Hello,

We join long panel frames at fixed stations, and today the frames are pushed in by hand. We need a floor-mounted transfer track that carries a frame out to the joining tools, feeds it sideways past them and brings it back for loading. The holding frame for the work is part of the order. We expect to fit out 12 stations a year.

The work weighs up to 300 kg and is up to 3.7 m long, lying across the direction of travel. It needs a support at least every 600 mm. Our hand clamps have 30 mm shanks and want a hole every 100 mm or less across each support. Travel is at least 1.9 m in and out and 0.9 m sideways, at 0.4 m/s or more. At the tools, the work's weight may not make it sink more than 1 mm. Reckon on 80,000 cycles a year for ten years.

At the tools the work stands over a trolley lane 1.6 m wide. Once the work is back, that lane must be clear from the floor up; the floor beyond it may be used. A parts conveyor, 2.5 m wide and 0.8 m high, comes in from behind under the middle of the work and ends at the lane.

Everything, with its movements, must stay within 4.8 m along the travel, 6.5 m across and 2.4 m high, and weigh no more than 4.5 t. The concrete is flat to 5 mm either way, and the building allows only M20 resin anchors. The hall is dry, between 10 and 35 °C, and the cell is fenced.

Our cabinet gives 220 V three-phase for 7.5 kW of motors, and 24 V. If the control fails at full speed, the ends of travel must catch the load without steel striking steel. Our fitters have hand tools and a hoist, and must be able to change any motor without taking the machine apart.

Regards,
Production engineering

---

**A lane in front, a conveyor underneath**

The two free spaces decide the layout. The conveyor takes the middle of the floor, so one central track is out. I put a track on each side of it, 3,700 mm apart, and join them with a bridge that carries the work. The lane must be empty to full height once the work is back, so no fixed rail may cross it, on the floor or overhead. The work has to be held out over the lane from behind.

A single slide with a fixed overhang could do that. With 1,900 mm of stroke, a 550 mm carriage, and a 63 mm buffer and 20 mm stop at each end, its base is 2,616 mm long. The 2,315 mm in front of the base brings the whole to 4.93 m, over the 4.8 m allowed. So I split the stroke: a lower slide of 1,150 mm carries an upper beam, on which a second slide runs 1,000 mm. The base is then 2,000 mm long. A third slide on the bridge gives 1,000 mm sideways.

**What the overhang does**

I estimate 590 kg for the bridge, 420 kg for the table with its drive, 315 kg for the fixture and 300 kg of work. The worst pose has both stages out and the table at its far end. The table's middle is then 2,950 mm from the near track, so the far track takes 80% of table, fixture and work, and half the bridge: about 1,120 kg, 1,390 mm ahead of the lower carriage's middle. With the upper carriage and beam, the moment is about 19 kN m.

The lower blocks stand 420 mm apart, so the moment puts 22.6 kN on each and the weight adds 4.4 kN: 27 kN. I take size 45 rails with roller blocks rated at 116 kN. On the upper and cross slides the load's middle stays between the blocks, so they run on size 35 ball guides.

The upper beam is two 120 x 200 x 8 tubes. Stress is only 19 kN m / 490 cm³ = 39 MPa; stiffness is the reason for the depth. The bridge's load alone bends the beam about 0.4 mm, and riser, blocks and base add to that. I estimate 1.5 mm at the far carriage if it hangs free. So each side gets an arm with an 80 mm roller, which runs up an 8 mm ramp onto a pedestal beyond the lane. The estimate falls to 0.7 mm.

The overhang would also tip a base that merely stood there. About its front foot the moment is 11.4 kN m, so the rear foot, 1.5 m behind, pulls up with 7.6 kN. Every foot therefore has hold-down studs beside its levelling screws, on floor plates with M20 anchors.

**Two tracks that must not fight**

A bridge clamped at both ends would force the tracks together or apart. Over 25 K, 3.7 m of steel grows 1.1 mm, and the tracks are never quite parallel. I dowel and clamp the near foot. The far one slides 2 mm each way on bronze strips, guided by a key that still drives it along the travel. The near track must therefore be able to take all the sideways drive force.

**Five equal drives**

One motor per pair of slides would need a cross shaft, and on the lower slides that shaft would run through the conveyor. So each side has its own servo, and the control keeps the pairs in step. With the cross slide that makes five 1.5 kW motors, exactly the 7.5 kW on offer.

Each drives a 20:1 planetary reducer and a 30-tooth, module 2 helical pinion on a rack. One motor turn gives 10 mm, so 3,000 rpm is 500 mm/s. Rated force is 4.8 N m x 20 x 0.94 / 31.8 mm = 2.8 kN; at the 12.5 N m peak it is 7.4 kN. The lower slides move about 3,000 kg. At 2 m/s² that needs 6 kN, or 3 kN a side. Across the shaft, the tooth load at peak is 7.9 kN, and the reducer's output is rated for 9 kN radial; its taper roller bearings also take the helix's 2.6 kN of thrust.

Stopping settles the ratio. At peak force the lower pair stops in 25 mm, plus 20 mm for a 40 ms reaction: 45 mm. The limit switch trips at least 49 mm before the buffers. A 10:1 reducer would halve the force and need 70 mm. The upper slides need 36 of 49 mm, and the cross slide 38 of 42 mm. These figures leave out the motors' rotors, which count as about 450 kg each, and the friction that helps. With the rotors the lower pair needs 53 mm and the cross slide 45 mm, so both run into their buffers, which take what is left.

If the control fails, two polyurethane buffers at each end of each slide take the blow. With the torque cut and the rotors left to their brakes, the lower pair brings 3,000 kg x 0.5² / 2 = 375 J to four buffers. Squeezed 33 mm, each rises to about 5.7 kN. With both motors still pushing at their peak, the same stiffness gives 61 mm: 375 J + 14.8 kN x 61 mm is about 1,280 J, and a 63 mm buffer is then as good as flat. So each limit switch, which so far reports only to the control, must also hold in a coupling relay, with contacts in both channels of the cabinet's stop relay. A flag at the limit, or a broken lead, then takes the torque off all five motors and drops their brakes without the control. A key switch, held by hand, must bridge the contacts while a slide creeps back off its limit. Neither device is in the model yet, and both need your consent to go into your cabinet. The cut must come within 84 ms, the time the cross slide takes over its 42 mm. I allow 10 ms for the coupling relay, 20 ms for the stop relay and 30 ms for the amplifiers, 60 ms in all, which has to be tested. The cut also ends the motors' own braking early, since the lower pair's 53 mm stop takes 170 ms, and leaves more to the buffers: at worst the rotors' share too, 3,900 kg x 0.5² / 2 = 490 J, which squeezes them 38 mm. The ratio stays at 20:1 all the same, because at 10:1 a runaway could reach 1 m/s and bring 3,000 kg x 1² / 2 = 1,500 J, more than enough to flatten them.

**Steel, and how it is made**

Twelve machines a year pay for no patterns or dies. The frames are sawn tube and laser-cut S355 plate, welded. Rail pads, rack seats and joint flanges go in with stock on them; the weldment is stress-relieved at 600 °C and its seats are then milled from one datum. Otherwise the welding distortion would go straight into the rails. Carriage plates are flame-cut and faced to 40 mm.

The bridge is two 120 mm square tubes, 640 mm apart. At each foot two 20 mm webs run from tube to tube, because the arm bends the foot over the carriage's edge. With them the far foot is about 50 times as stiff as its 20 mm plate; the near foot's webs are notched to 44 mm for the cross rack, which leaves about 9 times there.

The fixture has nine folded ribs of 5 mm sheet at 515 mm pitch, each with 50 holes of 32 mm at 80 mm steps. Solid plates would need separate stiffening; the folded edges do that and give the seats.

**Leads, building and service**

Five cable chains, one to each moving carriage, carry the leads. The lower ones bend at 160 mm and the others at 125 mm, more than eleven times the thickest lead. Each slide has two limit switches and a home switch on keyed plugs.

Assembly goes upwards: floor plates, bases, lower rails and carriages, drives, risers, upper beams, their slides, bridge, arms, table, fixture. The pedestals go up with their tracks and are levelled to the rollers last. The lower motors stand inside the risers. A window in the riser's side reaches the coupling screw, and with the upper slide out, the motor lifts out between the upper beam's tubes. The upper motors stand in the open, and the cross motor is under a housing that lifts off.

**Check against the brief**

- Work of 300 kg and 3.7 m: met; the table is 4.2 m long.
- Supports and clamps: met, 515 mm pitch and 32 mm holes every 80 mm.
- Travel: met, 2,150 mm and 1,000 mm. Speed: met, 500 mm/s.
- Sinking of 1 mm: to be tested. With the table at its near end, two thirds of the work's weight rest 850 mm from the far track and bend the bridge 0.33 mm there, so the work's far end drops about 0.5 mm. About a fifth of the 0.7 mm at the far carriage is also the work's.
- Ten years: met for the lower guides. They run 1,840 km, against (116/27)^(10/3) x 100 km = 12,900 km. The life of the other guides, the drives and the welds is still to be worked out.
- Lane: met, 1.78 m clear. Conveyor: met, 2.79 m between the tracks and 0.93 m under the lowest leads.
- Space: met, 4.33 m by 5.68 m with the table's travel, and 2.13 m high.
- Mass: met on the estimate of 4.0 t; to be weighed.
- Floor: met. The pedestals have the least adjustment, 7 mm up for your 5 mm. Anchors: all M20, but their pull in a buffer stop, above the 7.6 kN at rest, has yet to be calculated.
- Temperature: met, 1.1 mm of growth in 2 mm of float; the tracks must be parallel within the other 0.9 mm.
- Supply: met, 220 V and 7.5 kW, with 24 V for brakes and switches.
- Catching a runaway: not met until the coupling relay is added, as the buffers go flat without it. Then to be tested with real buffers, with the motors pushing until the torque is cut. By the sums the cut then comes before the buffers, and 490 J squeezes them 38 of their 63 mm.
- Changing a motor: met for four of the five. The near lower motor's coupling screw faces the conveyor, 0.46 m from the riser, so that reach is to be tested.

The weak spots are my own trades. The upper rails and the racks lie open, which suits a dry, fenced cell but not grinding dust; if your joining tools make any, tell me, and I must add covers. The rigid bridge depends on the control to keep each pair in step, and I still have to work out how far a pair may part before the torque must go. And I expect the far roller to meet its ramp 3 mm low, which uses up part of the 8 mm rise, so the pedestals must be set with care.

design.py (build123d, millimetres) builds the pieces and their assembly, and ends with product, the parts list, where each made piece names the folder of its shop programs. Part 1 of 4:

FILE: design.py
"""Twin telescopic floor track: two rack-driven slides a side carry a bridge, on which a table with a ribbed fixture runs across."""
import math
from collections import defaultdict

from build123d import *


def both(size):
    return (-size, size)


def row(count, pitch):
    return [(k - (count - 1) / 2) * pitch for k in range(count)]


def grid(xs, ys):
    return [(x, y) for x in xs for y in ys]


# Standard parts: metric threads, and the holes that go with them
PITCH = {5: 0.8, 6: 1, 8: 1.25, 10: 1.5, 12: 1.75, 16: 2, 20: 2.5, 24: 3}
TAP_DRILL = {5: 4.2, 6: 5, 8: 6.8, 10: 8.5, 12: 10.2, 16: 14, 20: 17.5, 24: 21}
CLEARANCE = {5: 5.5, 6: 6.6, 8: 9, 10: 11, 12: 13.5, 16: 17.5, 20: 22}
COUNTERBORE = {6: (11, 7), 8: (15, 9), 10: (18, 11), 12: (20, 13)}  # diameter, depth
CAP_HEAD = {5: (8.5, 4), 6: (10, 5), 8: (13, 6), 10: (16, 8), 12: (18, 10), 16: (24, 14)}  # ISO 4762: head, key
HEXAGON = {6: (10, 4, 5.2), 8: (13, 5.3, 6.8), 12: (18, 7.5, 10.8), 20: (30, 12.5, 18), 24: (36, 15, 21.5)}  # across flats, head, nut
WASHER = {10: (10.5, 20, 2), 20: (21, 37, 3)}  # ISO 7089
THICK_WASHER, TOOTH_WASHER = (17, 45, 6), (6.4, 11, 0.7)  # DIN 6340 for M16, DIN 6798 for M6
THREAD_DEPTH = {6: 16, 8: 20, 10: 24, 12: 26, 16: 28}  # in the carriage plates
SUNK_HEAD, COUNTERSINK = {6: 13.44, 12: 26.88}, {6: 13.5, 12: 27}  # ISO 10642
DOWEL, DOWEL_L, LEAD_IN = 16, 30, 0.5
DOWEL_DEPTH, DOWEL_VENT, DRILL_POINT = DOWEL_L / 2 + 0.5, 8, 118

# Layout. x = 0 is the pedestal end of the bases, y = 0 the middle of the near track
TRACK_SPACING = 3700
TRACKS = (0, TRACK_SPACING)
LOWER_STROKE, UPPER_STROKE, CROSS_STROKE, OVERRUN = 1150, 1000, 1000, 10
BEAM_L = 2000  # base and upper beam, over their stop plates
BASE_X, BEAM_X, CARRIAGE_X, SLIDE_X, BRIDGE_X, PEDESTAL_X = 1000, -210, 420, -705, -970, -2035  # the middle of each
BRIDGE_Y = TRACK_SPACING / 2

# Hollow sections: width, height, wall, corner radius
BEAM_TUBE = (120, 200, 8, 16)
SQUARE_TUBE = (120, 120, 8, 16)
TIE_TUBE = (80, 40, 4, 8)
ARM_TUBE = (100, 80, 10, 15)
TABLE_TUBE = (100, 200, 5, 10)
STRINGER_TUBE = (20, 20, 2, 4)
SPACER_TUBE = (50, 30, 3, 6)
TUBE_VENT = 8  # underneath each tube that is welded shut at both ends

# Profile rail guides and their milled pads: size 45 with long roller blocks (C 116 kN, against 27 kN at most), size 35 with ball blocks
GUIDE = {
    45: dict(rail=(45, 38), pitch=105, screw=12, head=(20, 17), block=(187, 120, 60), body=140, waist=86, gap=8, flange=22, holes=(80, 100), thread=12, pad=(70, 20), bar=25),
    35: dict(rail=(34, 29), pitch=80, screw=8, head=(14, 12), block=(112, 100, 48), body=84, waist=70, gap=7.5, flange=18, holes=(62, 82), thread=10, pad=(60, 16), bar=20),
}
LOWER_RAIL_L, RAIL_L, CROSS_RAIL_L = 1950, 1900, 4000  # each in one length; the blocks stay on them with the buffers pressed in
CROSS_PAD_L = CROSS_RAIL_L / 2
SHOULDER, FREE_SIDE = 5, 1  # the master rail's blocks bear on a shoulder under their carriage, the others stand clear of theirs
NIPPLE_L, NIPPLE_DROP = 12, 9

# Base
BASE_Z, BASE_GAUGE = 80, 440  # underside of the tubes; between the rails
STOP_T, END_T = 20, 15
TUBE_L = BEAM_L - 2 * (STOP_T + END_T)
BASE_W = BASE_GAUGE + BEAM_TUBE[0]
BASE_TIE_L, BASE_TIES = BASE_GAUGE - BEAM_TUBE[0], row(4, 500)
BASE_STOP_H, BASE_STOP_STEP = 345, 140
BASE_BUFFER_Y, BASE_BUFFER_Z = 120, 385  # centred on the flush ends of carriage plate and riser foot
END_SCREW_Z = (50, 150)
FOOT, FOOT_PITCH = (270, 720, 20), 750
FOOT_GUSSET = (80, 125, 15)  # foot, height, thickness
FOOT_SCREW_Y, LEVELLER_X, LEVELLER_L, HOLD_DOWN_L = 330, 65, 150, 180
LEVELLERS, HOLD_DOWNS = grid(both(LEVELLER_X), both(FOOT_SCREW_Y)), grid([0], both(FOOT_SCREW_Y))  # the hold-down nuts take 100 N m
FLOOR_PLATE, FOOT_SHIFT = (480, 100, 20), 4
FLOOR_ANCHORS, PEDESTAL_ANCHORS = grid(both(190), [0]), grid(both(70), both(140))  # for the building's M20 chemical anchors
COVER_Y, COVER_Z, COVER_LIP, COVER_T = (165, 340), (222, 415), 15, 3
COVER_L, COVER_SCREWS, COVER_SCREW_Z, COVER_HOLE = BEAM_L - 2 * STOP_T - 2, row(3, 930), 245, 7
COVER_EYE, COVER_EYES = 12, grid(both(955), [-250])  # for lifting hooks
POST = (COVER_Y[1] - COVER_T - BASE_W / 2, 30, 30)  # carries the cover
POST_THREAD = 16
COVER_RIB = (160, 40, 12, 10)  # stands on a post: reach, width of its leg, depth of its arm, thickness

# Lower carriage and riser
PLATE_T, FLANGE_T = 40, 20
LOWER_SEAT = BASE_Z + BEAM_TUBE[1] + GUIDE[45]["pad"][1]
LOWER_TOP = LOWER_SEAT + GUIDE[45]["block"][2] - SHOULDER + PLATE_T
LOWER_PLATE = (550, 580)
LOWER_BLOCK_X = 210
LOWER_BLOCKS = grid(both(LOWER_BLOCK_X), both(BASE_GAUGE / 2))
LOWER_DRIVE, LOWER_TURN, LOWER_FLAG = (30, 0), 180, (-10, 130)  # hub screw and adjuster face +y, away from the chain
MANIFOLD, MANIFOLD_Z, MANIFOLD_SCREWS, GREASE_PORTS, GREASE_D = (96, 48, 20), 12, grid(both(24), [10]), row(4, 24), 4  # one nipple for each lower block
BEAM_Z = 650  # underside of the upper beam
RISER_FOOT, RISER_TOP, RISER_W, RISER_T = (LOWER_PLATE[0], 310), (690, 400), 280, 12
RISER_H = BEAM_Z - LOWER_TOP - 3 * FLANGE_T
RISER_SIDE, RISER_RIB_X, RISER_WEB_X = (RISER_FOOT[0], 660), 200, 228
RISER_RIB = (55, 150, RISER_T)
RISER_SLOT, RISER_SLOT_AT = (110, 56), (-160, 130)  # cable way
SERVICE_WINDOW, SERVICE_AT, SERVICE_GAP = (110, 135), (25, 92), 30
FOOT_WINDOW, TOP_WINDOW, BEAM_WINDOW = (270, 250), (430, 250), (430, 156)
RISER_BOLTS, RISER_DOWELS = grid((-200, -160, 160, 200), both(100)), grid(both(180), [0])
BEAM_BOLTS, BEAM_DOWELS = grid((-310, -255, 255, 310), both(55)), grid(both(280), [0])

# Upper beam and carriage
BEAM_W, BEAM_GAUGE = 400, 320
BEAM_TUBE_Y = (BEAM_W - BEAM_TUBE[0]) / 2
BEAM_TIE_L, BEAM_TIES, BEAM_TIE_Z = BEAM_W - 2 * BEAM_TUBE[0], (-800, -400, 0), 750
NOTCH = (130, 125)  # lets the arm's roller in: width, height of its floor
FRONT_STOP_H, FRONT_BUFFER = 296, (100, 914)  # the bridge's foot passes over the stop; the buffers' y and z
REAR_STOP_H, REAR_BUFFER = 335, (130, 940)
REAR_STOP_STEP = (340, 240)  # narrower above this height, so that the drive passes it
UPPER_SEAT = BEAM_Z + BEAM_TUBE[1] + GUIDE[35]["pad"][1]
UPPER_TOP = UPPER_SEAT + GUIDE[35]["block"][2] - SHOULDER + PLATE_T
UPPER_PLATE, WING_X, WING_Y = (696, 430), (200, 465), (-370, -180)
UPPER_BLOCKS = grid((-290, 155), both(BEAM_GAUGE / 2))
UPPER_FLAG = (240, 230)
UPPER_RACK_X = -125

# Rack and pinion, module 2, helical
MODULE, TEETH, FOAM_TEETH, HELIX, PRESSURE, BACKLASH = 2, 30, 18, 19.528, 20, 0.06
TOOTH_PITCH = math.pi * MODULE / math.cos(math.radians(HELIX))
PITCH_R, FOAM_R = (teeth * TOOTH_PITCH / (2 * math.pi) for teeth in (TEETH, FOAM_TEETH))
RACK_L, RACK_W, RACK_BACK, RACK_HOLES = 1750, 24, 22, grid(row(14, 125), [14])
SEAT_W, SEAT_H, SEAT_THREAD = 30, 35, 18
SEAT_BACK = SEAT_W - MODULE
RACK_DROP = 100  # from the top of a carriage down to the rack's seat
PINION_W, PINION_Z, SHAFT_D, COLLAR_D, SHAFT_PLAY, SHAFT_THREAD = 26, 1 - RACK_DROP, 32, 40, 0.03, 28
SLEEVE_D, SLEEVE_DEPTH, SLEEVE_RING, SLEEVE_PAIRS = 36, 16, (7, 6), 2  # ring: a pair's length, one ring's
THRUST_CAP, SPIGOT_PLAY = (52, 14, 3), 0.2  # diameter, thickness, spigot
SLEEVE_Z = PINION_Z + SLEEVE_DEPTH - SLEEVE_PAIRS * SLEEVE_RING[0]
UPPER_DRIVE = (305, -BEAM_W / 2 - SEAT_BACK - PITCH_R)

# Drive unit: z = 0 on the carriage's top, the rack toward +y
RATIO, MOTOR_RATED, MOTOR_PEAK, MOTOR_RPM, EFFICIENCY = 20, 4.8, 12.5, 3000, 0.94  # the amplifiers hold the peak to what the teeth bear; load inertia 3.3 : 1 at most
MOUNT_X, MOUNT_W, MOUNT_T = (-98, 150), 150, 15
MOUNT_SCREWS, MOUNT_SLOT = grid(both(80), both(60)), 17
NOSE_D, REDUCER_D, REDUCER_TOP, MOTOR_SQUARE, SPIGOT_D = 80, 115, 170, 130, 110
REDUCER_SCREWS, MOTOR_SCREWS = (grid(both(d / math.sqrt(8)), both(d / math.sqrt(8))) for d in (100, 145))
MOTOR_FLANGE, STATOR_L, BRAKE_L, ENCODER_L, MOTOR_SHAFT = 12, 70, 80, 20, 19
PLUG_AT, PLUG_Z = (85, 25), 250
# Bearings and seal inside the reducer and the servo: bore, outside, width, and the heights they stand at
OUTPUT_BEARING, INPUT_BEARING, OUTPUT_SEAL = ((COLLAR_D, 68, 19), (-28, 31)), ((50, 80, 16), (108,)), ((COLLAR_D, 62, 8), (-PLATE_T,))
SERVO_BEARING, RUNNING, LIP_GRIP = ((20, 47, 14), (-2, STATOR_L)), 0.06, 0.7
HUB_SCREW, HUB_SEAT, KEY_HOLE = (16.5, 150), 6, 12  # across the slit of the reducer's input hub
OPENING = (95, 94)  # slot in a carriage for both pinions: between centres, width
OILER_AT, OILER_D, OILER_H = (110, PITCH_R - FOAM_R), 80, 80
AXLE_HEAD, AXLE_D, AXLE_JOURNAL, AXLE_BORE = (28, 5), 20, 16, 100
AXLE_SHOULDER = MOUNT_T - PINION_Z - RACK_W - 0.2
AXLE_GROOVE, AXLE_L, CLIP_GROOVE = AXLE_SHOULDER + RACK_W + 0.4, 120, (12, 1.35)
AXLE_PORT, AXLE_PRESS, GREASE_WAY = (3, AXLE_SHOULDER + 4), 0.04, 8.5
G14, G14_PITCH, G14_DRILL, AXLE_THREAD, LUBRICATOR_STUB = 13.157, 1.337, 11.8, 14, 13  # the lubricator's thread, G 1/4
ADJUSTER, ADJUSTER_Y, ADJUSTER_SCREWS, PUSH_Z, PUSH_L = (64, 20, 20), -90, both(20), 10, 35
BUFFER_D, BUFFER_L, BUFFER_STUD = 63, 63, 35
STRIKER, STRIKER_SCREWS = (68, 68, 12), grid(both(12), [15])  # on a carriage's edge, centred on a buffer
RUN_ON = 100  # past each end of a stroke, with the buffers pressed in

# Bridge
SLIDE_STRIP = (56, 280, 2)  # bronze, under each row of a foot's bolts
FOOT_Z = UPPER_TOP + SLIDE_STRIP[2]
BRIDGE_L, BRIDGE_GAUGE, BRIDGE_Z = 4910, 640, FOOT_Z + FLANGE_T
BRIDGE_INSIDE = BRIDGE_GAUGE - SQUARE_TUBE[0]
BRIDGE_FOOT, BRIDGE_GUSSET, GUSSET_Y = (990, 300), (110, 105, 12), 120
FOOT_WEB, WEB_NOTCH = (BRIDGE_INSIDE, 95, 20), (10, 190)  # from tube to tube, in line with the gussets
BRIDGE_ROWS = (-55, 180, 455)
BRIDGE_BOLTS, BRIDGE_DOWELS = grid(BRIDGE_ROWS, both(65)), grid(BRIDGE_ROWS[::2], [0])
FLOAT, FLOAT_PLAY = 2, 0.1  # the far foot slides each way across the tracks, under washers that stand this far clear of it
FLOAT_SLEEVE = (17, 25, SLIDE_STRIP[2] + FLANGE_T + FLOAT_PLAY)
KEY, KEY_X, KEY_DEPTH, KEY_PLAY = (100, 20, 12), 60, 6, 0.05  # DIN 6885 A: drives the far foot and lets it slide
FOOT_KEYWAY = (KEY[0] + 2 * FLOAT, KEY[1] + KEY_PLAY, KEY[2] - KEY_DEPTH - SLIDE_STRIP[2] + 0.2)
BRIDGE_TIES = (-480, 250, 565, 880, BRIDGE_Y, 2820, 3135, 3450, 4180)
CAP_T, END_BAR, STOP_POST = 6, (BRIDGE_INSIDE, 65, 12), (70, 175, 20)
STOP_POST_Y, CROSS_BUFFER_X, CROSS_BUFFER_Z = (-592, 962), 215, 1115
CROSS_RAIL_Y, CROSS_RACK_Y = 2005, 355  # the middle of each
CROSS_SEAT = BRIDGE_Z + SQUARE_TUBE[1] + GUIDE[35]["pad"][1]

# Arm and pedestal
ARM_X = (-2090, -1130)
ARM_L = ARM_X[1] - ARM_X[0]
ARM_BOLTS = grid((-430, -200), both(18))  # from the bridge's middle
ARM_VENT, ARM_VENT_X = 12, 170
ARM_PAD, ARM_PAD_STEP, PAD_ROOT = (520, 70, 25), (270, 44, 10), 8
ARM_PAD_SCREWS = grid((-220, -30, 60, 220), [0])
CHEEK, ROLLER_D, ROLLER_W, ROLLER_BORE, ROLLER_DROP = (110, 75, 15), 80, 29, 35, 45
ROLLER_Z = FOOT_Z - ARM_TUBE[1] - ROLLER_DROP
FORK_GAP = ROLLER_W + 0.8
PIN_HEAD, PIN_GRIP, PIN_GROOVE, PIN_PLAY = (45, 6), FORK_GAP + 2 * CHEEK[2], (33, 1.6), 0.04  # groove to DIN 471
PIN_L, CLIP_PLAY = PIN_GRIP + 6, 0.6
PEDESTAL_TOP, PEDESTAL_TOP_X, RAMP = (250, 140, 20), 45, (40, 8)
PEDESTAL_FLOOR, PEDESTAL_FOOT, PEDESTAL_FOOT_X, PEDESTAL_FOOT_Z = (460, 340, 20), (400, 260, 20), -50, 68
PEDESTAL_STUDS, STUD_L = grid(both(150), both(100)), 115
COLUMN_L = ROLLER_Z - ROLLER_D / 2 - PEDESTAL_TOP[2] - PEDESTAL_FOOT_Z - PEDESTAL_FOOT[2]
BACK_GUSSET, HEAD_GUSSET = (180, 585, 12), (105, 120, 12)

# Table, housing and fixture
TABLE_Z = CROSS_SEAT + GUIDE[35]["block"][2] - SHOULDER  # underside of the bearers
RIBS, RIB_PITCH, RIB_Y = 9, 515, -150
RIB_W, RIB_H, RIB_CORNER, RIB_FLANGE, RIB_T, RIB_BEND = 830, 690, 70, 80, 5, 6
RIB_HOLE, RIB_HOLE_PITCH = 32, 80
RIB_ROWS = ((150, 8), (212, 9), (274, 8), (380, 8), (442, 9), (504, 8))  # from the top, count
RIB_BOLTS, RIB_BOLT_Y = (-340, -70, 70, 340), 45
RIB_BOLT_HOLE, RIB_DOWEL = 13, (10, 20)  # drilled after welding; the end ribs are reamed together with their saddles
EDGE_STRIP, EDGE_HOLE = (RIB_PITCH - 2, 80, 2), 18
EDGE_HOLES = [(x, 18 * (-1) ** k) for k, x in enumerate(row(8, 55))]
STRINGER_Z, SPACER_X = (110, 310, 510), 310
TABLE_L, TABLE_TUBE_X = (RIBS - 1) * RIB_PITCH + RIB_FLANGE, 170
BEARER, BEARERS = (760, 120, 25), [150 + 900 * k for k in range(4)]
NOSE_BEARER, NOSE_BOLTS, NOSE_DOWELS = (440, 120, 25), grid((-85, 0, 85), both(35)), grid(both(95), [0])
CABLE_CLAMP, CLAMP_AT, CLAMP_LANE, CLAMP_Z = (54, 24, 36), (43, 38), 15, 25  # on the nose bearer, for the cross servo's leads
SADDLE = (760, RIB_FLANGE, 15)
FIXTURE_Z = TABLE_Z + BEARER[2] + TABLE_TUBE[1] + SADDLE[2]
DUCT_W, DUCT_CROWN, DUCT_H, DUCT_T, DUCT_L = 236, 170, 50, 1.5, RIB_PITCH - 2
DUCT_SCREW_X, DUCT_SCREW_END, DUCT_HOLE, DUCT_HOLES = 104, 18, 20, row(4, 110)
DUCT_PORT, DUCT_PORT_Z = (56, 20), 28
HOUSING_W, HOUSING_H, HOUSING_D, HOUSING_CORNER, HOUSING_T, HOUSING_Y = 480, 476, 300, 65, 2, -460
HOUSING_SKIRT, HOUSING_SCREWS, HOUSING_NOTCH = 30, both(100), (230, 180, 20)
TRIM_WALL, TRIM_GRIP = 2, 8  # edge trim round the notch
HOUSING_EARTH, PLATE_EARTH = (80, 205), (-120, -420)  # earth screws in the housing's back and in the drive plate
VENT, VENT_X, VENT_ROWS = (120, 14), 88, [340 + z for z in row(7, 31)]
HANDLE_SPAN, HANDLE_Z, HANDLE_H, HANDLE_D = 120, 180, 40, 14
DRIVE_PLATE_Y, TONGUE_W, REBATE = (-462, -158, -30), 240, (HOUSING_T + 0.25, HOUSING_SKIRT + 1)
CROSS_DRIVE, CROSS_FLAG = (80, -358), (230, -280)

# Cable chains: bend radius, upper run, lower run, stroke toward the bend
LOWER_CHAIN, UPPER_CHAIN, CROSS_CHAIN = (160, 845, 630, LOWER_STROKE), (125, 315, 1085, -UPPER_STROKE), (125, 2135, 1230, -CROSS_STROKE)
CHAIN_H, CHAIN_W, CHAIN_WALL, LINK, CHAIN_LIFT = 60, 104, 6, 80, 3
CHAIN_PIN, CHAIN_PLAY, LINK_SLACK = 16, 0.2, 1  # the slack is in degrees
CHAIN_BAR, CHAIN_INSIDE = (38, 4), 44  # the crossbars, and the clear height between them
CHAIN_END, CHAIN_BRACKET = 60, (36, 3)  # from a bracket's end to its pin; length and thickness of its floor
LOWER_BEND, UPPER_BEND, CROSS_BEND = (1145, -450, 218), (-1055, -370, 628), (-1500, -400, 1039)  # under each bend, at the tray's underside
CHAIN_SCREW, CHAIN_SCREW_END = 30, 20
TRAY_W, TRAY_H, TRAY_T, TROUGH_H = 140, 108, 2.5, 70
LOWER_TRAY_X, UPPER_TRAY_X, TROUGH_L = (415, 1915), (-1155, 35), 2050
TRAY_BRACKET, TRAY_HOLE_X = (130, 245, 75, 6), 42  # width, reach, height, thickness
LOWER_BRACKETS, UPPER_BRACKETS = (493, 1505), (-1090, -32)
TRAY_REACH = -LOWER_BEND[1] - BASE_W / 2
TROUGH_Y, TROUGH_SCREWS, TROUGH_GAP, TROUGH_ANGLE = -560, (30, 1370), 1, (250, 60, 6)
TROUGH_HOLE, TROUGH_HOLE_AT = 80, 1630  # cable way
CHAIN_ARM, CHAIN_ARM_REACH, CHAIN_ARM_HOLE = (100, 370, 65, 8), 310, 30
CHAIN_SHELF, SHELF_SCREWS, SHELF_X = (240, 215, 66, 6), both(60), -670
CONNECTOR = (56, 110, 62)
TRAY_PORT, TRAY_PORT_Z, GROMMET_LIP = 24, CHAIN_LIFT + CHAIN_H / 2, 3  # in the lower tray's inner wall, beside the socket
EARTH_AT, LUG = (52, -80), (12, 1, 7, 18)  # on a tray bracket; ring, thickness, barrel, length

# Switches and their distributors
SWITCH_OUT, SWITCH_GAP, SWITCH_L, SWITCH_DROP, SWITCH_HOLE = 30, 2, 55, 45, 12.5
SWITCH_SET, SWITCH_BEYOND = 5, 3  # play in the slot each way; the limits trip this far past the range
SWITCH_BRACKET, FLAG, FLAG_W, FLAG_SCREWS = (36, 46, 75, 4), (120, 90, 12), 30, (35, 60)  # a flag covers its limit until the buffers are pressed in
FLAG_SPACER = (FLAG_W, 50, 25)  # sets the cross slide's switches below its strikers
LOWER_DROP, UPPER_DROP, CROSS_DROP = PLATE_T, PLATE_T - SHOULDER, PLATE_T + FLAG_SPACER[2]  # from a carriage's top to its flag
BOX, BOX_PLATE, BOX_SCREWS = (150, 32, 20), (160, 40, 6), grid(both(68), [0])
SIGNALS = ("near limit", "home", "far limit")
PORTS = dict(zip(("trunk", *SIGNALS, "spare"), row(5, 24)))  # the same on every slide
M12_PLUG, M12_THREAD = (15, 36), 8  # keyed plugs, IEC 61076-2-101

X, Y, Z = Vector(1, 0, 0), Vector(0, 1, 0), Vector(0, 0, 1)
SIT = (Align.CENTER, Align.CENTER, Align.MIN)
HANG = (Align.CENTER, Align.CENTER, Align.MAX)


# ---------------------------------------------------------------- features

def at(x, y, z, up=Z, along=X):
    return Plane((x, y, z), x_dir=Y if abs(up.dot(along)) > 0.9 else along, z_dir=up).location


def over(points, z, up=Z):
    return [at(x, y, z, up) for x, y in points]


def on_each(spots, points, z=0):
    return [spot * place for spot in spots for place in over(points, z)]


def holes(points, z, d, depth=None):
    with Locations(*[(x, y, z) for x, y in points]):
        Hole(d / 2, depth)


def tapped(points, z, d, depth=None):
    """Drilled through, and threaded to a depth."""
    holes(points, z, TAP_DRILL[d])
    holes(points, z, d, depth or THREAD_DEPTH[d])


def edge_taps(spots, d):
    """Blind threads in a plate's edge."""
    with Locations(*spots):
        Hole(TAP_DRILL[d] / 2, THREAD_DEPTH[d] + 4)
        Hole(d / 2, THREAD_DEPTH[d])


def counterbored(points, z, d):
    holes(points, z, CLEARANCE[d])
    holes(points, z, *COUNTERBORE[d])


def reamed(points, z, d):
    """H7, with a lead-in on the face z."""
    with Locations(*[(x, y, z) for x, y in points]):
        CounterSinkHole(d / 2, d / 2 + LEAD_IN, counter_sink_angle=90)


def dowel_holes(points, z, up=1):
    """H7, half a dowel deep, so that two of them shut it in; the vent lets a punch through."""
    faces = [Plane((x, y, z), z_dir=(0, 0, up)) for x, y in points]
    with Locations(*faces):
        CounterSinkHole(DOWEL / 2, DOWEL / 2 + LEAD_IN, DOWEL_DEPTH, 90)
    with Locations(*[face.offset(-DOWEL_DEPTH) for face in faces]):
        CounterSinkHole(DOWEL_VENT / 2, DOWEL / 2, counter_sink_angle=DRILL_POINT)


def round_part(d, z0, z1, mode=Mode.ADD, at=((0, 0),)):
    with Locations(*[(x, y, z0) for x, y in at]):
        Cylinder(d / 2, z1 - z0, align=SIT, mode=mode)


def block_screws(size, blocks):
    along, across = GUIDE[size]["holes"]
    return [(x + u, y + v) for x, y in blocks for u, v in grid(both(along / 2), both(across / 2))]


def block_seats(size, gauge, reach):
    """Across the rails, from and to: the master seat, which ends at its blocks' reference side, and the free one."""
    inside = (gauge - GUIDE[size]["block"][1]) / 2
    return (-reach, -inside), (inside - FREE_SIDE, reach)


def cut_seats(seats, across=Y):
    for start, end in seats:
        with Locations(at(*across * start, along=across)):
            Box(end - start, BEAM_L, SHOULDER, align=(Align.MIN, Align.CENTER, Align.MIN), mode=Mode.SUBTRACT)


def keyway(x, z, length, width, depth):
    with BuildSketch(Plane.XY.offset(z)) as outline:
        with Locations((x, 0)):
            SlotOverall(length, width, rotation=90)
    extrude(outline.sketch, depth, both=True, mode=Mode.SUBTRACT)


def rail_screws(size, length):
    pitch = GUIDE[size]["pitch"]
    return grid(row(int((length - 40) // pitch) + 1, pitch), [0])


def shifted(points, origin, turn=0):
    spots = [Vector(x, y).rotate(Axis.Z, turn) + Vector(*origin) for x, y in points]
    return [(p.X, p.Y) for p in spots]


def carriage_holes(drive, turn, flag, flag_turn):
    """What every carriage has: tapped holes for the reducer plate and its adjuster, and the flag's screws."""
    return (shifted(MOUNT_SCREWS, drive, turn), shifted(grid(ADJUSTER_SCREWS, [ADJUSTER_Y]), drive, turn),
            shifted(grid([0], [-s for s in FLAG_SCREWS]), flag, flag_turn))


def drive_seat(drive, turn, flag, flag_turn):
    mount, adjuster, flag_screws = carriage_holes(drive, turn, flag, flag_turn)
    with BuildSketch() as opening:
        with Locations(*shifted([(OPENING[0] / 2, 0)], drive, turn)):
            SlotCenterToCenter(*OPENING, rotation=turn)
    extrude(opening.sketch, PLATE_T, mode=Mode.SUBTRACT)
    tapped(mount, PLATE_T, 10)
    tapped(adjuster, PLATE_T, 8)
    counterbored(flag_screws, PLATE_T, 6)


def tube(section, length):
    """A sawn hollow section along x, about its middle."""
    w, h, wall, r = section
    with BuildPart() as part:
        with BuildSketch(Plane.YZ):
            RectangleRounded(w, h, r)
            RectangleRounded(w - 2 * wall, h - 2 * wall, r - wall, mode=Mode.SUBTRACT)
        extrude(amount=length / 2, both=True)
    return part.part


def vented_tube(section, length):
    with BuildPart() as part:
        add(tube(section, length))
        round_part(TUBE_VENT, -section[1] / 2, 0, Mode.SUBTRACT)
    return part.part


def plate(size, corner=5, bores=(), window=None):
    """A cut plate on z = 0. bores: (points, diameter)."""
    with BuildPart() as part:
        with BuildSketch():
            RectangleRounded(size[0], size[1], corner)
            if window:
                RectangleRounded(*window, 20, mode=Mode.SUBTRACT)
        extrude(amount=size[2])
        for points, d in bores:
            holes(points, size[2], d)
    return part.part


def flange(size, window, bolts, d, dowels, up):
    """A plate that is bolted and dowelled on its top (up = 1) or its underside."""
    with BuildPart() as part:
        add(plate((*size, FLANGE_T), bores=[(bolts, d)], window=window))
        dowel_holes(dowels, max(up * FLANGE_T, 0), up)
    return part.part


def gusset(foot, height, t, tip=10):
    """A triangle with cropped tips, its square corner at the origin."""
    with BuildPart() as part:
        with BuildSketch():
            Polygon((0, 0), (foot, 0), (foot, tip), (tip, height), (0, height), align=None)
        extrude(amount=t)
    return part.part


def folded(line, t, length):
    """Sheet bent along x, to an inside radius of 1.2 t. line: the corners (y, z) of its middle."""
    points = [Vector(*p) for p in line]
    ways = [(b - a).normalized() for a, b in zip(points, points[1:])]
    lefts = [Vector(-w.Y, w.X) for w in ways]
    mitres = [lefts[0], *[(a + b) / (1 + a.dot(b)) for a, b in zip(lefts, lefts[1:])], lefts[-1]]
    with BuildSketch(Plane.YZ) as section:
        Polygon(*[p - m * t / 2 for p, m in zip(points, mitres)], *[p + m * t / 2 for p, m in zip(points, mitres)][::-1], align=None)
        for k in range(1, len(points) - 1):
            inward = mitres[k] * math.copysign(t / 2, ways[k - 1].cross(ways[k]).Z)
            for corner, radius in ((points[k] + inward, bend_radius(t)), (points[k] - inward, bend_radius(t) + t)):
                fillet(section.vertices().sort_by_distance(corner)[0], radius)
    extrude(section.sketch, length / 2, both=True)


def bend_radius(t):
    return 1.2 * t


def angle_line(size):
    """A bracket against the wall y = 0: its shelf's top is z = 0, and its leg hangs down or, if negative, stands up."""
    _, reach, leg, t = size
    return [(-reach, -t / 2), (-t / 2, -t / 2), (-t / 2, -leg)]


def channel_line(height):
    side = (TRAY_W - TRAY_T) / 2
    return [(-side, height), (-side, TRAY_T / 2), (side, TRAY_T / 2), (side, height)]


def side_holes(plane, points, d, depth):
    with Locations(*[plane.location * Pos(x, y) for x, y in points]):
        Hole(d / 2, depth)


def helical_wheel(teeth, width, backlash):
    """Right-handed involute teeth; one tooth starts on +x."""
    r, slope = teeth * TOOTH_PITCH / (2 * math.pi), math.tan(math.radians(HELIX))
    pressure = math.atan(math.tan(math.radians(PRESSURE)) / math.cos(math.radians(HELIX)))
    base, tip, root = r * math.cos(pressure), r + MODULE, r - 1.25 * MODULE

    def flank(radius, tooth, side):
        roll = math.acos(min(base / radius, 1))
        half = (TOOTH_PITCH / 2 - backlash) / (2 * r) + math.tan(pressure) - pressure - math.tan(roll) + roll
        return Vector(radius, 0).rotate(Axis.Z, 360 * tooth / teeth + side * math.degrees(half))

    radii = [base + (tip - base) * (k / 5) ** 1.5 for k in range(6)]
    with BuildSketch() as section:
        with BuildLine():
            for n in range(teeth):
                Line(flank(root, n, -1), flank(base, n, -1))
                Spline(*[flank(radius, n, -1) for radius in radii])
                RadiusArc(flank(tip, n, -1), flank(tip, n, 1), -tip)
                Spline(*[flank(radius, n, 1) for radius in radii[::-1]])
                Line(flank(base, n, 1), flank(root, n, 1))
                RadiusArc(flank(root, n, 1), flank(root, n + 1, -1), -root)
        make_face()
    add(Solid.extrude_linear_with_rotation(section.face(), (0, 0, 0), (0, 0, width), math.degrees(width * slope / r)))


# ---------------------------------------------------------------- base

def make_beam_tube():
    return tube(BEAM_TUBE, TUBE_L)


def make_base_tie():
    return vented_tube(SQUARE_TUBE, BASE_TIE_L)


def rail_pad(size, length):
    """The rail lies on y = 0, against a shoulder."""
    (w, t), rail_w, high = GUIDE[size]["pad"], GUIDE[size]["rail"][0], GUIDE[size]["bar"]
    with BuildPart() as part:
        Box(length, w, high, align=SIT)
        with Locations((0, rail_w / 2, t)):
            Box(length, w, high - t, align=(Align.CENTER, Align.MAX, Align.MIN), mode=Mode.SUBTRACT)
        holes(rail_screws(size, length), t, GUIDE[size]["screw"])
    return part.part


def make_lower_pad():
    return rail_pad(45, LOWER_RAIL_L)


def make_rack_seat():
    """y = 0 is the rack's pitch line, z = 0 its seat."""
    with BuildPart() as part:
        with BuildSketch(Plane.YZ):
            Polygon((-MODULE, -SEAT_H), (SEAT_BACK, -SEAT_H), (SEAT_BACK, SHOULDER), (RACK_BACK, SHOULDER), (RACK_BACK, 0), (-MODULE, 0), align=None)
        extrude(amount=RACK_L / 2, both=True)
        tapped(RACK_HOLES, 0, 6, SEAT_THREAD)
    return part.part


BASE_END_SCREWS, BEAM_END_SCREWS = grid(both(BASE_GAUGE / 2), END_SCREW_Z), grid(both(BEAM_TUBE_Y), END_SCREW_Z)


def make_base_end():
    with BuildPart() as part:
        with BuildSketch():
            RectangleRounded(BASE_W, BEAM_TUBE[1], 5, align=(Align.CENTER, Align.MIN))
        extrude(amount=END_T)
        holes(BASE_END_SCREWS, END_T, 12)
    return part.part


def stop_holes(screws, buffers):
    with Locations(*[(x, y, STOP_T) for x, y in screws]):
        CounterSinkHole(CLEARANCE[12] / 2, COUNTERSINK[12] / 2, counter_sink_angle=90)
    holes(buffers, STOP_T, CLEARANCE[12])


BASE_BUFFERS = grid(both(BASE_BUFFER_Y), [BASE_BUFFER_Z - BASE_Z])
FRONT_BUFFERS, REAR_BUFFERS = (grid(both(y), [z - BEAM_Z]) for y, z in (FRONT_BUFFER, REAR_BUFFER))


def make_base_stop():
    with BuildPart() as part:
        with BuildSketch() as outline:
            Rectangle(BASE_W, BASE_STOP_STEP, align=(Align.CENTER, Align.MIN))
            with Locations((0, BASE_STOP_STEP)):
                Rectangle(2 * COVER_Y[1], BASE_STOP_H - BASE_STOP_STEP, align=(Align.CENTER, Align.MIN))
            fillet(outline.vertices(), 10)
        extrude(amount=STOP_T)
        stop_holes(BASE_END_SCREWS, BASE_BUFFERS)
    return part.part


def make_foot():
    with BuildPart() as part:
        add(plate(FOOT, bores=[(LEVELLERS, 24)]))
        with BuildSketch():
            with Locations(*HOLD_DOWNS):
                SlotCenterToCenter(2 * FOOT_SHIFT, CLEARANCE[20], rotation=90)
        extrude(amount=FOOT[2], mode=Mode.SUBTRACT)
    return part.part


def make_foot_gusset():
    return gusset(*FOOT_GUSSET)


def make_floor_plate():
    return plate(FLOOR_PLATE, bores=[([(0, 0)], 20), (FLOOR_ANCHORS, CLEARANCE[20])])


def make_cover_post():
    """Stands on z = 0 against the tube."""
    with BuildPart() as part:
        Box(POST[1], POST[2], POST[0], align=SIT)
        holes([(0, 0)], POST[0], TAP_DRILL[6], POST_THREAD + 4)
        holes([(0, 0)], POST[0], 6, POST_THREAD)
    return part.part


COVER_LINE = [(COVER_T / 2 - COVER_Y[1], COVER_Z[0]), (COVER_T / 2 - COVER_Y[1], COVER_Z[1] - COVER_T / 2),
              (-COVER_T / 2 - COVER_Y[0], COVER_Z[1] - COVER_T / 2), (-COVER_T / 2 - COVER_Y[0], COVER_Z[1] - COVER_LIP)]


def make_rail_cover():
    with BuildPart() as part:
        folded(COVER_LINE, COVER_T, COVER_L)
        side_holes(Plane.XZ.offset(COVER_Y[1]), grid(COVER_SCREWS, [COVER_SCREW_Z]), COVER_HOLE, COVER_T)
        holes(COVER_EYES, COVER_Z[1], COVER_EYE, COVER_T)
    return part.part


def make_cover_rib():
    """The origin is the cover's inside corner."""
    reach, leg, arm, t = COVER_RIB
    height, crop = COVER_Z[1] - COVER_T - COVER_SCREW_Z - POST[2] / 2, 2 * COVER_T
    with BuildPart() as part:
        with BuildSketch() as outline:
            Polygon((0, -crop), (0, -height), (leg, -height), (leg, -arm), (reach, -arm), (reach, 0), (crop, 0), align=None)
            fillet(outline.vertices().sort_by_distance((leg, -arm))[0], 6)
        extrude(amount=t)
    return part.part


# ---------------------------------------------------------------- chain trays and brackets

TRAY_BRACKET_LINE = angle_line((TRAY_BRACKET[0], TRAY_BRACKET[1], -TRAY_BRACKET[2], TRAY_BRACKET[3]))
TRAY_BRACKET_HOLES = grid(both(TRAY_HOLE_X), [s - TRAY_REACH for s in both(CHAIN_SCREW)]) + [EARTH_AT]
LOWER_TRAY_SCREWS = (LOWER_BRACKETS[0] - TRAY_HOLE_X, LOWER_BRACKETS[0] + TRAY_HOLE_X, LOWER_BRACKETS[1] + TRAY_HOLE_X)
UPPER_TRAY_SCREWS = (UPPER_BRACKETS[0] - TRAY_HOLE_X, UPPER_BRACKETS[1] + TRAY_HOLE_X)
CHAIN_ARM_HOLES = grid([-CHAIN_ARM_HOLE], [s - CHAIN_ARM_REACH for s in both(CHAIN_SCREW)])
SHELF_LINE = angle_line((CHAIN_SHELF[0], CHAIN_SHELF[1], -CHAIN_SHELF[2], CHAIN_SHELF[3]))
SHELF_Z = UPPER_BEND[2] + TRAY_T + 2 * UPPER_CHAIN[0]
SHELF_HOLES = grid([UPPER_BEND[0] + UPPER_CHAIN[1] - CHAIN_SCREW_END - SHELF_X], [UPPER_BEND[1] + UPPER_PLATE[1] / 2 + s for s in both(CHAIN_SCREW)])
SHELF_BOLTS = grid(SHELF_SCREWS, [UPPER_TOP - PLATE_T / 2 - SHELF_Z])


def make_tray_bracket():
    with BuildPart() as part:
        folded(TRAY_BRACKET_LINE, TRAY_BRACKET[3], TRAY_BRACKET[0])
        holes(TRAY_BRACKET_HOLES, 0, 6)
    return part.part


def tray(ends, screws):
    with BuildPart() as part:
        folded(channel_line(TRAY_H), TRAY_T, ends[1] - ends[0])
        holes(grid([x - sum(ends) / 2 for x in screws], both(CHAIN_SCREW)), TRAY_T, CLEARANCE[6])
    return part.part


def make_lower_tray():
    with BuildPart() as part:
        add(tray(LOWER_TRAY_X, LOWER_TRAY_SCREWS))
        side_holes(Plane.XZ.offset(-TRAY_W / 2), [(LOWER_TRAY_SCREWS[0] - sum(LOWER_TRAY_X) / 2, TRAY_PORT_Z)], TRAY_PORT, TRAY_T)
    return part.part


def make_upper_tray():
    return tray(UPPER_TRAY_X, UPPER_TRAY_SCREWS)


def make_trough():
    with BuildPart() as part:
        folded(channel_line(TROUGH_H), TRAY_T, TROUGH_L - TROUGH_GAP)
        holes(grid([x - TROUGH_L / 2 for x in TROUGH_SCREWS], both(CHAIN_SCREW)), TRAY_T, CLEARANCE[6])
        holes([(TROUGH_HOLE_AT - TROUGH_L / 2, 0)], TRAY_T, TROUGH_HOLE)
    return part.part


TROUGH_ANGLE_HOLES = grid([BRIDGE_X - BRIDGE_GAUGE / 2 - SQUARE_TUBE[0] / 2 - CROSS_BEND[0] + s for s in both(CHAIN_SCREW)], [TROUGH_ANGLE[1] / 2])


def make_trough_angle():
    """Rolled angle along x from the bridge's side; its heel is the x axis, and the trough lies on z = 0, from below."""
    length, leg, t = TROUGH_ANGLE
    with BuildPart() as part:
        with BuildSketch(Plane.YZ):
            Polygon((0, 0), (leg, 0), (leg, t), (t, t), (t, leg), (0, leg), align=None)
        extrude(amount=length)
        holes(TROUGH_ANGLE_HOLES, t, 6)
    return part.part


def make_chain_arm():
    with BuildPart() as part:
        folded(angle_line(CHAIN_ARM), CHAIN_ARM[3], CHAIN_ARM[0])
        holes(CHAIN_ARM_HOLES, 0, 6)
    return part.part


def make_chain_shelf():
    with BuildPart() as part:
        folded(SHELF_LINE, CHAIN_SHELF[3], CHAIN_SHELF[0])
        holes(SHELF_HOLES, 0, 6)
        side_holes(Plane.XZ, SHELF_BOLTS, CLEARANCE[8], CHAIN_SHELF[3])
    return part.part


# ---------------------------------------------------------------- lower carriage and riser

LOWER_SEATS = block_seats(45, BASE_GAUGE, LOWER_PLATE[1] / 2 + 2)
MANIFOLD_AT = at(LOWER_PLATE[0] / 2, 0, MANIFOLD_Z, X)
MANIFOLD_TAPS = on_each([MANIFOLD_AT], MANIFOLD_SCREWS)


def make_lower_carriage():
    with BuildPart() as part:
        with BuildSketch():
            RectangleRounded(*LOWER_PLATE, 10)
        extrude(amount=PLATE_T)
        cut_seats(LOWER_SEATS)
        counterbored(block_screws(45, LOWER_BLOCKS), PLATE_T, 12)
        drive_seat(LOWER_DRIVE, LOWER_TURN, LOWER_FLAG, 0)
        tapped(RISER_BOLTS, PLATE_T, 16)
        dowel_holes(RISER_DOWELS, PLATE_T)
        edge_taps(MANIFOLD_TAPS, 6)
    return part.part


def make_grease_manifold():
    """Its nipples look up between the rail covers; the lines push in from behind, under the carriage."""
    _, h, t = MANIFOLD
    with BuildPart() as part:
        Box(*MANIFOLD, align=SIT)
        counterbored(MANIFOLD_SCREWS, t, 6)
        holes(grid(GREASE_PORTS, [SHOULDER - NIPPLE_DROP - MANIFOLD_Z]), 0, GREASE_D, t / 2 + 1)
        with Locations(*[at(x, h / 2, t / 2, Y) for x in GREASE_PORTS]):
            Cylinder(4.5, 4, align=SIT)
            Cylinder(3.25, NIPPLE_L, align=SIT)  # DIN 71412
            Hole(1, h - 6)
    return part.part


def make_riser_foot():
    with BuildPart() as part:
        add(flange(RISER_FOOT, FOOT_WINDOW, RISER_BOLTS, CLEARANCE[16], RISER_DOWELS, -1))
        with Locations(LOWER_DRIVE):
            Box(SERVICE_GAP, RISER_FOOT[1], FLANGE_T, align=(Align.CENTER, Align.MIN, Align.MIN), mode=Mode.SUBTRACT)
    return part.part


def make_riser_top():
    return flange(RISER_TOP, TOP_WINDOW, BEAM_BOLTS, 16, BEAM_DOWELS, 1)


def make_riser_side():
    low, high = (size / 2 for size in RISER_SIDE)
    with BuildPart() as part:
        with BuildSketch():
            Polygon((-low, 0), (low, 0), (high, RISER_H), (-high, RISER_H), align=None)
            with Locations(RISER_SLOT_AT):
                SlotOverall(*RISER_SLOT, rotation=90, mode=Mode.SUBTRACT)
        extrude(amount=RISER_T)
    return part.part


def make_service_side():
    with BuildPart() as part:
        add(make_riser_side())
        with BuildSketch():
            with Locations(SERVICE_AT):
                RectangleRounded(*SERVICE_WINDOW, 25)
        extrude(amount=RISER_T, mode=Mode.SUBTRACT)
    return part.part


def make_riser_web():
    return plate((RISER_W - 2 * RISER_T, RISER_H, RISER_T), window=(150, 110))


def make_riser_rib():
    return gusset(*RISER_RIB)


# ---------------------------------------------------------------- upper beam and carriage

def make_beam_flange():
    return flange(RISER_TOP, BEAM_WINDOW, BEAM_BOLTS, CLEARANCE[16], BEAM_DOWELS, -1)


def make_beam_tie():
    return vented_tube(SQUARE_TUBE, BEAM_TIE_L)


def make_upper_pad():
    return rail_pad(35, RAIL_L)


def notched(height, t):
    with BuildSketch() as outline:
        Rectangle(BEAM_W, height, align=(Align.CENTER, Align.MIN))
        with Locations((0, NOTCH[1])):
            Rectangle(NOTCH[0], height, align=(Align.CENTER, Align.MIN), mode=Mode.SUBTRACT)
        fillet(outline.vertices(), 8)
    extrude(outline.sketch, t)


def make_beam_end():
    with BuildPart() as part:
        notched(BEAM_TUBE[1], END_T)
        holes(BEAM_END_SCREWS, END_T, 12)
    return part.part


def make_front_stop():
    with BuildPart() as part:
        notched(FRONT_STOP_H, STOP_T)
        stop_holes(BEAM_END_SCREWS, FRONT_BUFFERS)
    return part.part


def make_rear_stop():
    with BuildPart() as part:
        with BuildSketch() as outline:
            Rectangle(BEAM_W, REAR_STOP_STEP[1], align=(Align.CENTER, Align.MIN))
            Rectangle(REAR_STOP_STEP[0], REAR_STOP_H, align=(Align.CENTER, Align.MIN))
            fillet(outline.vertices(), 8)
        extrude(amount=STOP_T)
        stop_holes(BEAM_END_SCREWS, REAR_BUFFERS)
    return part.part


SLIDE_BOLTS, SLIDE_DOWELS = (shifted(points, (BRIDGE_X - SLIDE_X, 0)) for points in (BRIDGE_BOLTS, BRIDGE_DOWELS))
SLIDE_KEY_X = BRIDGE_X + KEY_X - SLIDE_X
UPPER_SEATS = block_seats(35, BEAM_GAUGE, UPPER_PLATE[1] / 2 + 15)
SHELF_TAPS = [at(SHELF_X - SLIDE_X + x, -UPPER_PLATE[1] / 2, PLATE_T / 2, -Y) for x in SHELF_SCREWS]
SLIDE_STRIKERS = [at(end * UPPER_PLATE[0] / 2, v, z - UPPER_TOP + PLATE_T, end * X, -Y) for end, (y, z) in ((-1, FRONT_BUFFER), (1, REAR_BUFFER)) for v in both(y)]


def make_upper_carriage():
    with BuildPart() as part:
        with BuildSketch() as outline:
            Rectangle(*UPPER_PLATE)
            with Locations((WING_X[0], WING_Y[0])):
                Rectangle(WING_X[1] - WING_X[0], WING_Y[1] - WING_Y[0], align=(Align.MIN, Align.MIN))
            fillet(outline.vertices(), 10)
        extrude(amount=PLATE_T)
        cut_seats(UPPER_SEATS)
        counterbored(block_screws(35, UPPER_BLOCKS), PLATE_T, 10)
        drive_seat(UPPER_DRIVE, 0, UPPER_FLAG, 0)
        tapped(SLIDE_BOLTS, PLATE_T, 16)
        dowel_holes(SLIDE_DOWELS, PLATE_T)
        keyway(SLIDE_KEY_X, PLATE_T, *KEY[:2], KEY_DEPTH)
        edge_taps(SHELF_TAPS, 8)
        edge_taps(on_each(SLIDE_STRIKERS, STRIKER_SCREWS), 6)
    return part.part


def make_striker():
    with BuildPart() as part:
        add(plate(STRIKER, 8))
        with Locations(*over(STRIKER_SCREWS, STRIKER[2])):
            CounterSinkHole(CLEARANCE[6] / 2, COUNTERSINK[6] / 2, counter_sink_angle=90)
    return part.part


# ---------------------------------------------------------------- drive unit

def make_reducer_plate():
    with BuildPart() as part:
        with BuildSketch():
            with Locations((sum(MOUNT_X) / 2, 0)):
                RectangleRounded(MOUNT_X[1] - MOUNT_X[0], MOUNT_W, 8)
            with Locations(*MOUNT_SCREWS):  # slots set the mesh
                SlotOverall(MOUNT_SLOT, CLEARANCE[10], rotation=90, mode=Mode.SUBTRACT)
        extrude(amount=MOUNT_T)
        reamed([(0, 0)], MOUNT_T, NOSE_D)  # for the reducer's pilot
        reamed([OILER_AT], MOUNT_T, AXLE_D)
        counterbored(REDUCER_SCREWS, 0, 8)
        round_part(CLEARANCE[8], 0, MOUNT_T, Mode.SUBTRACT, REDUCER_SCREWS)
    return part.part


def make_adjuster():
    with BuildPart() as part:
        Box(*ADJUSTER, align=SIT)
        holes(grid(ADJUSTER_SCREWS, [0]), ADJUSTER[2], CLEARANCE[8])
        side_holes(Plane.XZ, [(0, PUSH_Z)], 8, ADJUSTER[1])
    return part.part


def make_pinion():
    """Bought with the rack, ground on its bore, and counterbored for the expansion sleeve."""
    with BuildPart() as part:
        helical_wheel(TEETH, PINION_W, BACKLASH)
        reamed([(0, 0)], PINION_W, SHAFT_D)
        with Locations(at(0, 0, 0, -Z)):
            CounterSinkHole(SLEEVE_D / 2, SLEEVE_D / 2 + LEAD_IN, SLEEVE_DEPTH, 90)
    return part.part


def make_oiler_axle():
    """Hollow: grease runs down the bore and out through the port into the foam. z = 0 is under the head."""
    with BuildPart() as part:
        round_part(AXLE_HEAD[0], 0, AXLE_HEAD[1])
        round_part(AXLE_D + AXLE_PRESS, -MOUNT_T, 0)
        round_part(AXLE_D - 1, -AXLE_SHOULDER, -MOUNT_T)
        round_part(AXLE_JOURNAL, -AXLE_GROOVE, -AXLE_SHOULDER)
        round_part(CLIP_GROOVE[0], -AXLE_GROOVE - CLIP_GROOVE[1], -AXLE_GROOVE)
        round_part(AXLE_JOURNAL, -AXLE_L, -AXLE_GROOVE - CLIP_GROOVE[1])
        chamfer([part.edges().sort_by(Axis.Z)[k] for k in (0, -1)], 0.5)
        holes([(0, 0)], AXLE_HEAD[1], GREASE_WAY, AXLE_BORE)
        holes([(0, 0)], AXLE_HEAD[1], G14_DRILL, AXLE_THREAD + 3)
        holes([(0, 0)], AXLE_HEAD[1], G14, AXLE_THREAD)
        side_holes(Plane.XZ, [(0, -AXLE_PORT[1])], AXLE_PORT[0], AXLE_D)
    return part.part


def make_foam_pinion():
    with BuildPart() as part:
        helical_wheel(FOAM_TEETH, RACK_W, 0.2)
        holes([(0, 0)], RACK_W, AXLE_JOURNAL + 0.1)
    return part.part


def make_lubricator():
    with BuildPart() as part:
        round_part(G14, -LUBRICATOR_STUB, 0)
        with BuildSketch():
            RegularPolygon(9.5, 6, major_radius=False)
        extrude(amount=10)
        round_part(OILER_D, 10, 10 + OILER_H)
        chamfer(part.edges().filter_by(GeomType.CIRCLE).sort_by(SortBy.RADIUS)[-2:], 6)
        round_part(30, 10 + OILER_H, 14 + OILER_H)  # timer dial
        round_part(5, -LUBRICATOR_STUB, 10, Mode.SUBTRACT)
    return part.part

def make_cone_ring(outer):
    """One ring of the expansion sleeve: pushed together, a pair grips the shaft and the pinion's bore."""
    bore, outside, (pair, width) = SHAFT_D / 2, SLEEVE_D / 2, SLEEVE_RING
    cone = [(bore + 0.1 + (outside - bore - 0.2) * z / pair, z) for z in ((0, width) if outer else (pair - width, pair))]
    with BuildPart() as part:
        with BuildSketch(Plane.XZ):
            Polygon(*cone, *[(outside if outer else bore, z) for _, z in cone[::-1]], align=None)
        revolve(axis=Axis.Z)
    return part.part


def make_thrust_cap():
    """Its spigot pushes the cone rings, and clears the end of the shaft."""
    d, t, spigot = THRUST_CAP
    with BuildPart() as part:
        round_part(d, -t, 0)
        chamfer(part.edges().sort_by(Axis.Z)[0], 1)
        round_part(SLEEVE_D - SPIGOT_PLAY, 0, spigot)
        holes([(0, 0)], spigot, SHAFT_D + SPIGOT_PLAY, spigot)
        holes([(0, 0)], spigot, CLEARANCE[12])
    return part.part


def make_bearing(bearing):
    bore, outside, width = bearing[0]
    wall = (outside - bore) / 8
    with BuildPart() as part:
        add(ring(bore + RUNNING, outside, width))
        with BuildSketch(Plane.XY, Plane.XY.offset(width)):
            Circle(outside / 2 - wall)
            Circle(bore / 2 + wall, mode=Mode.SUBTRACT)
        extrude(amount=0.8, both=True, mode=Mode.SUBTRACT)
    return part.part


def make_output_seal():
    bore, outside, width = OUTPUT_SEAL[0]
    shaft, seat = bore / 2, outside / 2
    with BuildPart() as part:
        with BuildSketch(Plane.XZ):
            Polygon((shaft + 1, 0), (seat, 0), (seat, width), (seat - 2, width), (seat - 2, 2), (shaft + 3, 2), (shaft + 3, width - 1),
                    (shaft + 0.5, width - 1), (shaft - LIP_GRIP, width - 2), (shaft - LIP_GRIP, width - 3), (shaft + 1, 2), align=None)
        revolve(axis=Axis.Z)
    return part.part


def bearing_seats(*bearings):
    for (_, outside, width), heights in bearings:
        for z in heights:
            round_part(outside, z, z + width, Mode.SUBTRACT)


def make_reducer_case():
    with BuildPart() as part:
        round_part(NOSE_D - 0.03, -PLATE_T, MOUNT_T)
        chamfer(part.edges().sort_by(Axis.Z)[0], 1)
        round_part(REDUCER_D, MOUNT_T, REDUCER_TOP - 30)
        with BuildSketch(Plane.XY.offset(REDUCER_TOP - 30)):
            RectangleRounded(MOTOR_SQUARE, MOTOR_SQUARE, 8)
        extrude(amount=30)
        for d, z0, z1 in ((COLLAR_D + 8, -PLATE_T, 50), (95, 50, 105), (58, 105, REDUCER_TOP), (SPIGOT_D, REDUCER_TOP - 5, REDUCER_TOP)):
            round_part(d, z0, z1, Mode.SUBTRACT)
        bearing_seats(OUTPUT_BEARING, INPUT_BEARING, OUTPUT_SEAL)
        round_part(8, MOUNT_T, MOUNT_T + 20, Mode.SUBTRACT, REDUCER_SCREWS)
        round_part(8, REDUCER_TOP - 20, REDUCER_TOP, Mode.SUBTRACT, MOTOR_SCREWS)
        side_holes(Plane.XZ.offset(MOTOR_SQUARE / 2), [HUB_SCREW], KEY_HOLE, MOTOR_SQUARE / 2 - 10)
    return part.part


def make_blanking_plug():
    with BuildPart() as part:
        round_part(KEY_HOLE, -8, 0)
        for z in (-6, -3):  # ribs that grip
            round_part(KEY_HOLE + 0.6, z, z + 1)
        round_part(KEY_HOLE + 3, 0, 1.5)
    return part.part


def make_reducer_output():
    with BuildPart() as part:
        round_part(SHAFT_D - SHAFT_PLAY, PINION_Z + 1, 0)
        chamfer(part.edges().sort_by(Axis.Z)[0], 0.5)
        round_part(COLLAR_D, PINION_Z + PINION_W, 51)
        round_part(12, PINION_Z, PINION_Z + SHAFT_THREAD, Mode.SUBTRACT)
        round_part(90, 50.1, 64)
        round_part(90, 92, 104.9)
        round_part(12, 64, 104.9, Mode.SUBTRACT)
        with Locations((0, 0, 64)), PolarLocations(26, 3):
            Cylinder(20.5, 28, align=SIT)
    return part.part


def make_reducer_input():
    """Sun shaft with the clamping hub for the motor."""
    with BuildPart() as part:
        round_part(10, 65, 106)
        round_part(50, 105.1, REDUCER_TOP - 8)
        round_part(MOTOR_SHAFT, REDUCER_TOP - 42, REDUCER_TOP, Mode.SUBTRACT)
        with Locations((0, 0, REDUCER_TOP - 36)):
            Box(50, 1, 30, align=(Align.MIN, Align.CENTER, Align.MIN), mode=Mode.SUBTRACT)
        for y, d, depth in ((25, COUNTERBORE[6][0], 25 - HUB_SEAT), (HUB_SEAT, CLEARANCE[6], HUB_SEAT), (0, 6, 25)):
            with BuildSketch(Plane.XZ.offset(y)):
                with Locations(HUB_SCREW):
                    Circle(d / 2)
            extrude(amount=-depth, mode=Mode.SUBTRACT)
    return part.part


def servo_body(z, length):
    """Square, with its corners hollowed over the flange screws."""
    with BuildSketch(Plane.XY.offset(z)) as section:
        Rectangle(MOTOR_SQUARE, MOTOR_SQUARE)
        with Locations(*grid(both(MOTOR_SQUARE / 2), both(MOTOR_SQUARE / 2))):
            RectangleRounded(46, 46, 9, mode=Mode.SUBTRACT)
    extrude(section.sketch, length)


def make_servo_stator():
    with BuildPart() as part:
        with BuildSketch():
            RectangleRounded(MOTOR_SQUARE, MOTOR_SQUARE, 8)
        extrude(amount=MOTOR_FLANGE)
        servo_body(0, STATOR_L)
        round_part(SPIGOT_D - 0.03, -4, 0)
        round_part(SERVO_BEARING[0][0] + 1, -4, STATOR_L, Mode.SUBTRACT)
        bearing_seats(SERVO_BEARING)
        round_part(71, MOTOR_FLANGE, STATOR_L, Mode.SUBTRACT)
        round_part(CLEARANCE[8], 0, MOTOR_FLANGE, Mode.SUBTRACT, MOTOR_SCREWS)
    return part.part


def make_servo_rotor():
    """Shaft with the magnet pack, the brake disc and the code disc."""
    with BuildPart() as part:
        round_part(MOTOR_SHAFT, -40, 0)
        chamfer(part.edges().sort_by(Axis.Z)[0], 0.5)
        round_part(SERVO_BEARING[0][0], -4, STATOR_L + BRAKE_L + 8)
        round_part(70, MOTOR_FLANGE + 0.1, STATOR_L - 0.1)
        round_part(90, STATOR_L + 40, STATOR_L + 46)
        round_part(45, STATOR_L + BRAKE_L + 6, STATOR_L + BRAKE_L + 8)
    return part.part


def make_servo_brake():
    """Rear housing with the brake's coil, and the boss for the plugs."""
    plug_z = PLUG_Z - REDUCER_TOP
    with BuildPart() as part:
        servo_body(STATOR_L, BRAKE_L)
        round_part(SERVO_BEARING[0][0] + 1, STATOR_L, STATOR_L + BRAKE_L, Mode.SUBTRACT)
        bearing_seats(SERVO_BEARING)
        round_part(92, STATOR_L + 39.7, STATOR_L + 46.3, Mode.SUBTRACT)
        side_holes(Plane.XZ.offset(MOTOR_SQUARE / 2), grid(both(20), [STATOR_L + 30]), 8, 3)
        with Locations((MOTOR_SQUARE / 2, 0, plug_z + 35)):
            Box(4, 52, 40, align=(Align.MIN, Align.CENTER, Align.CENTER))
    return part.part


def make_servo_plugs():
    """Keyed right-angle plugs on one flange; the leads leave downward."""
    plug_z = PLUG_Z - REDUCER_TOP
    with BuildPart() as part:
        with BuildSketch(Plane.YZ.offset(MOTOR_SQUARE / 2 + 4)):
            with Locations((0, plug_z + 35)):
                RectangleRounded(2 * PLUG_AT[1] + 32, 40, 12)
        extrude(amount=34)
        with BuildSketch(Plane.YZ.offset(MOTOR_SQUARE / 2 + 38)):
            with Locations(*grid(both(PLUG_AT[1]), [plug_z + 35])):
                Circle(14)
        extrude(amount=16)
        round_part(26, plug_z, plug_z + 30, at=grid([PLUG_AT[0]], both(PLUG_AT[1])))
    return part.part


def make_servo_encoder():
    z = STATOR_L + BRAKE_L
    with BuildPart() as part:
        round_part(96, z, z + ENCODER_L)
        chamfer(part.edges().sort_by(Axis.Z)[-1], 4)
        round_part(50, z, z + 10, Mode.SUBTRACT)
    return part.part
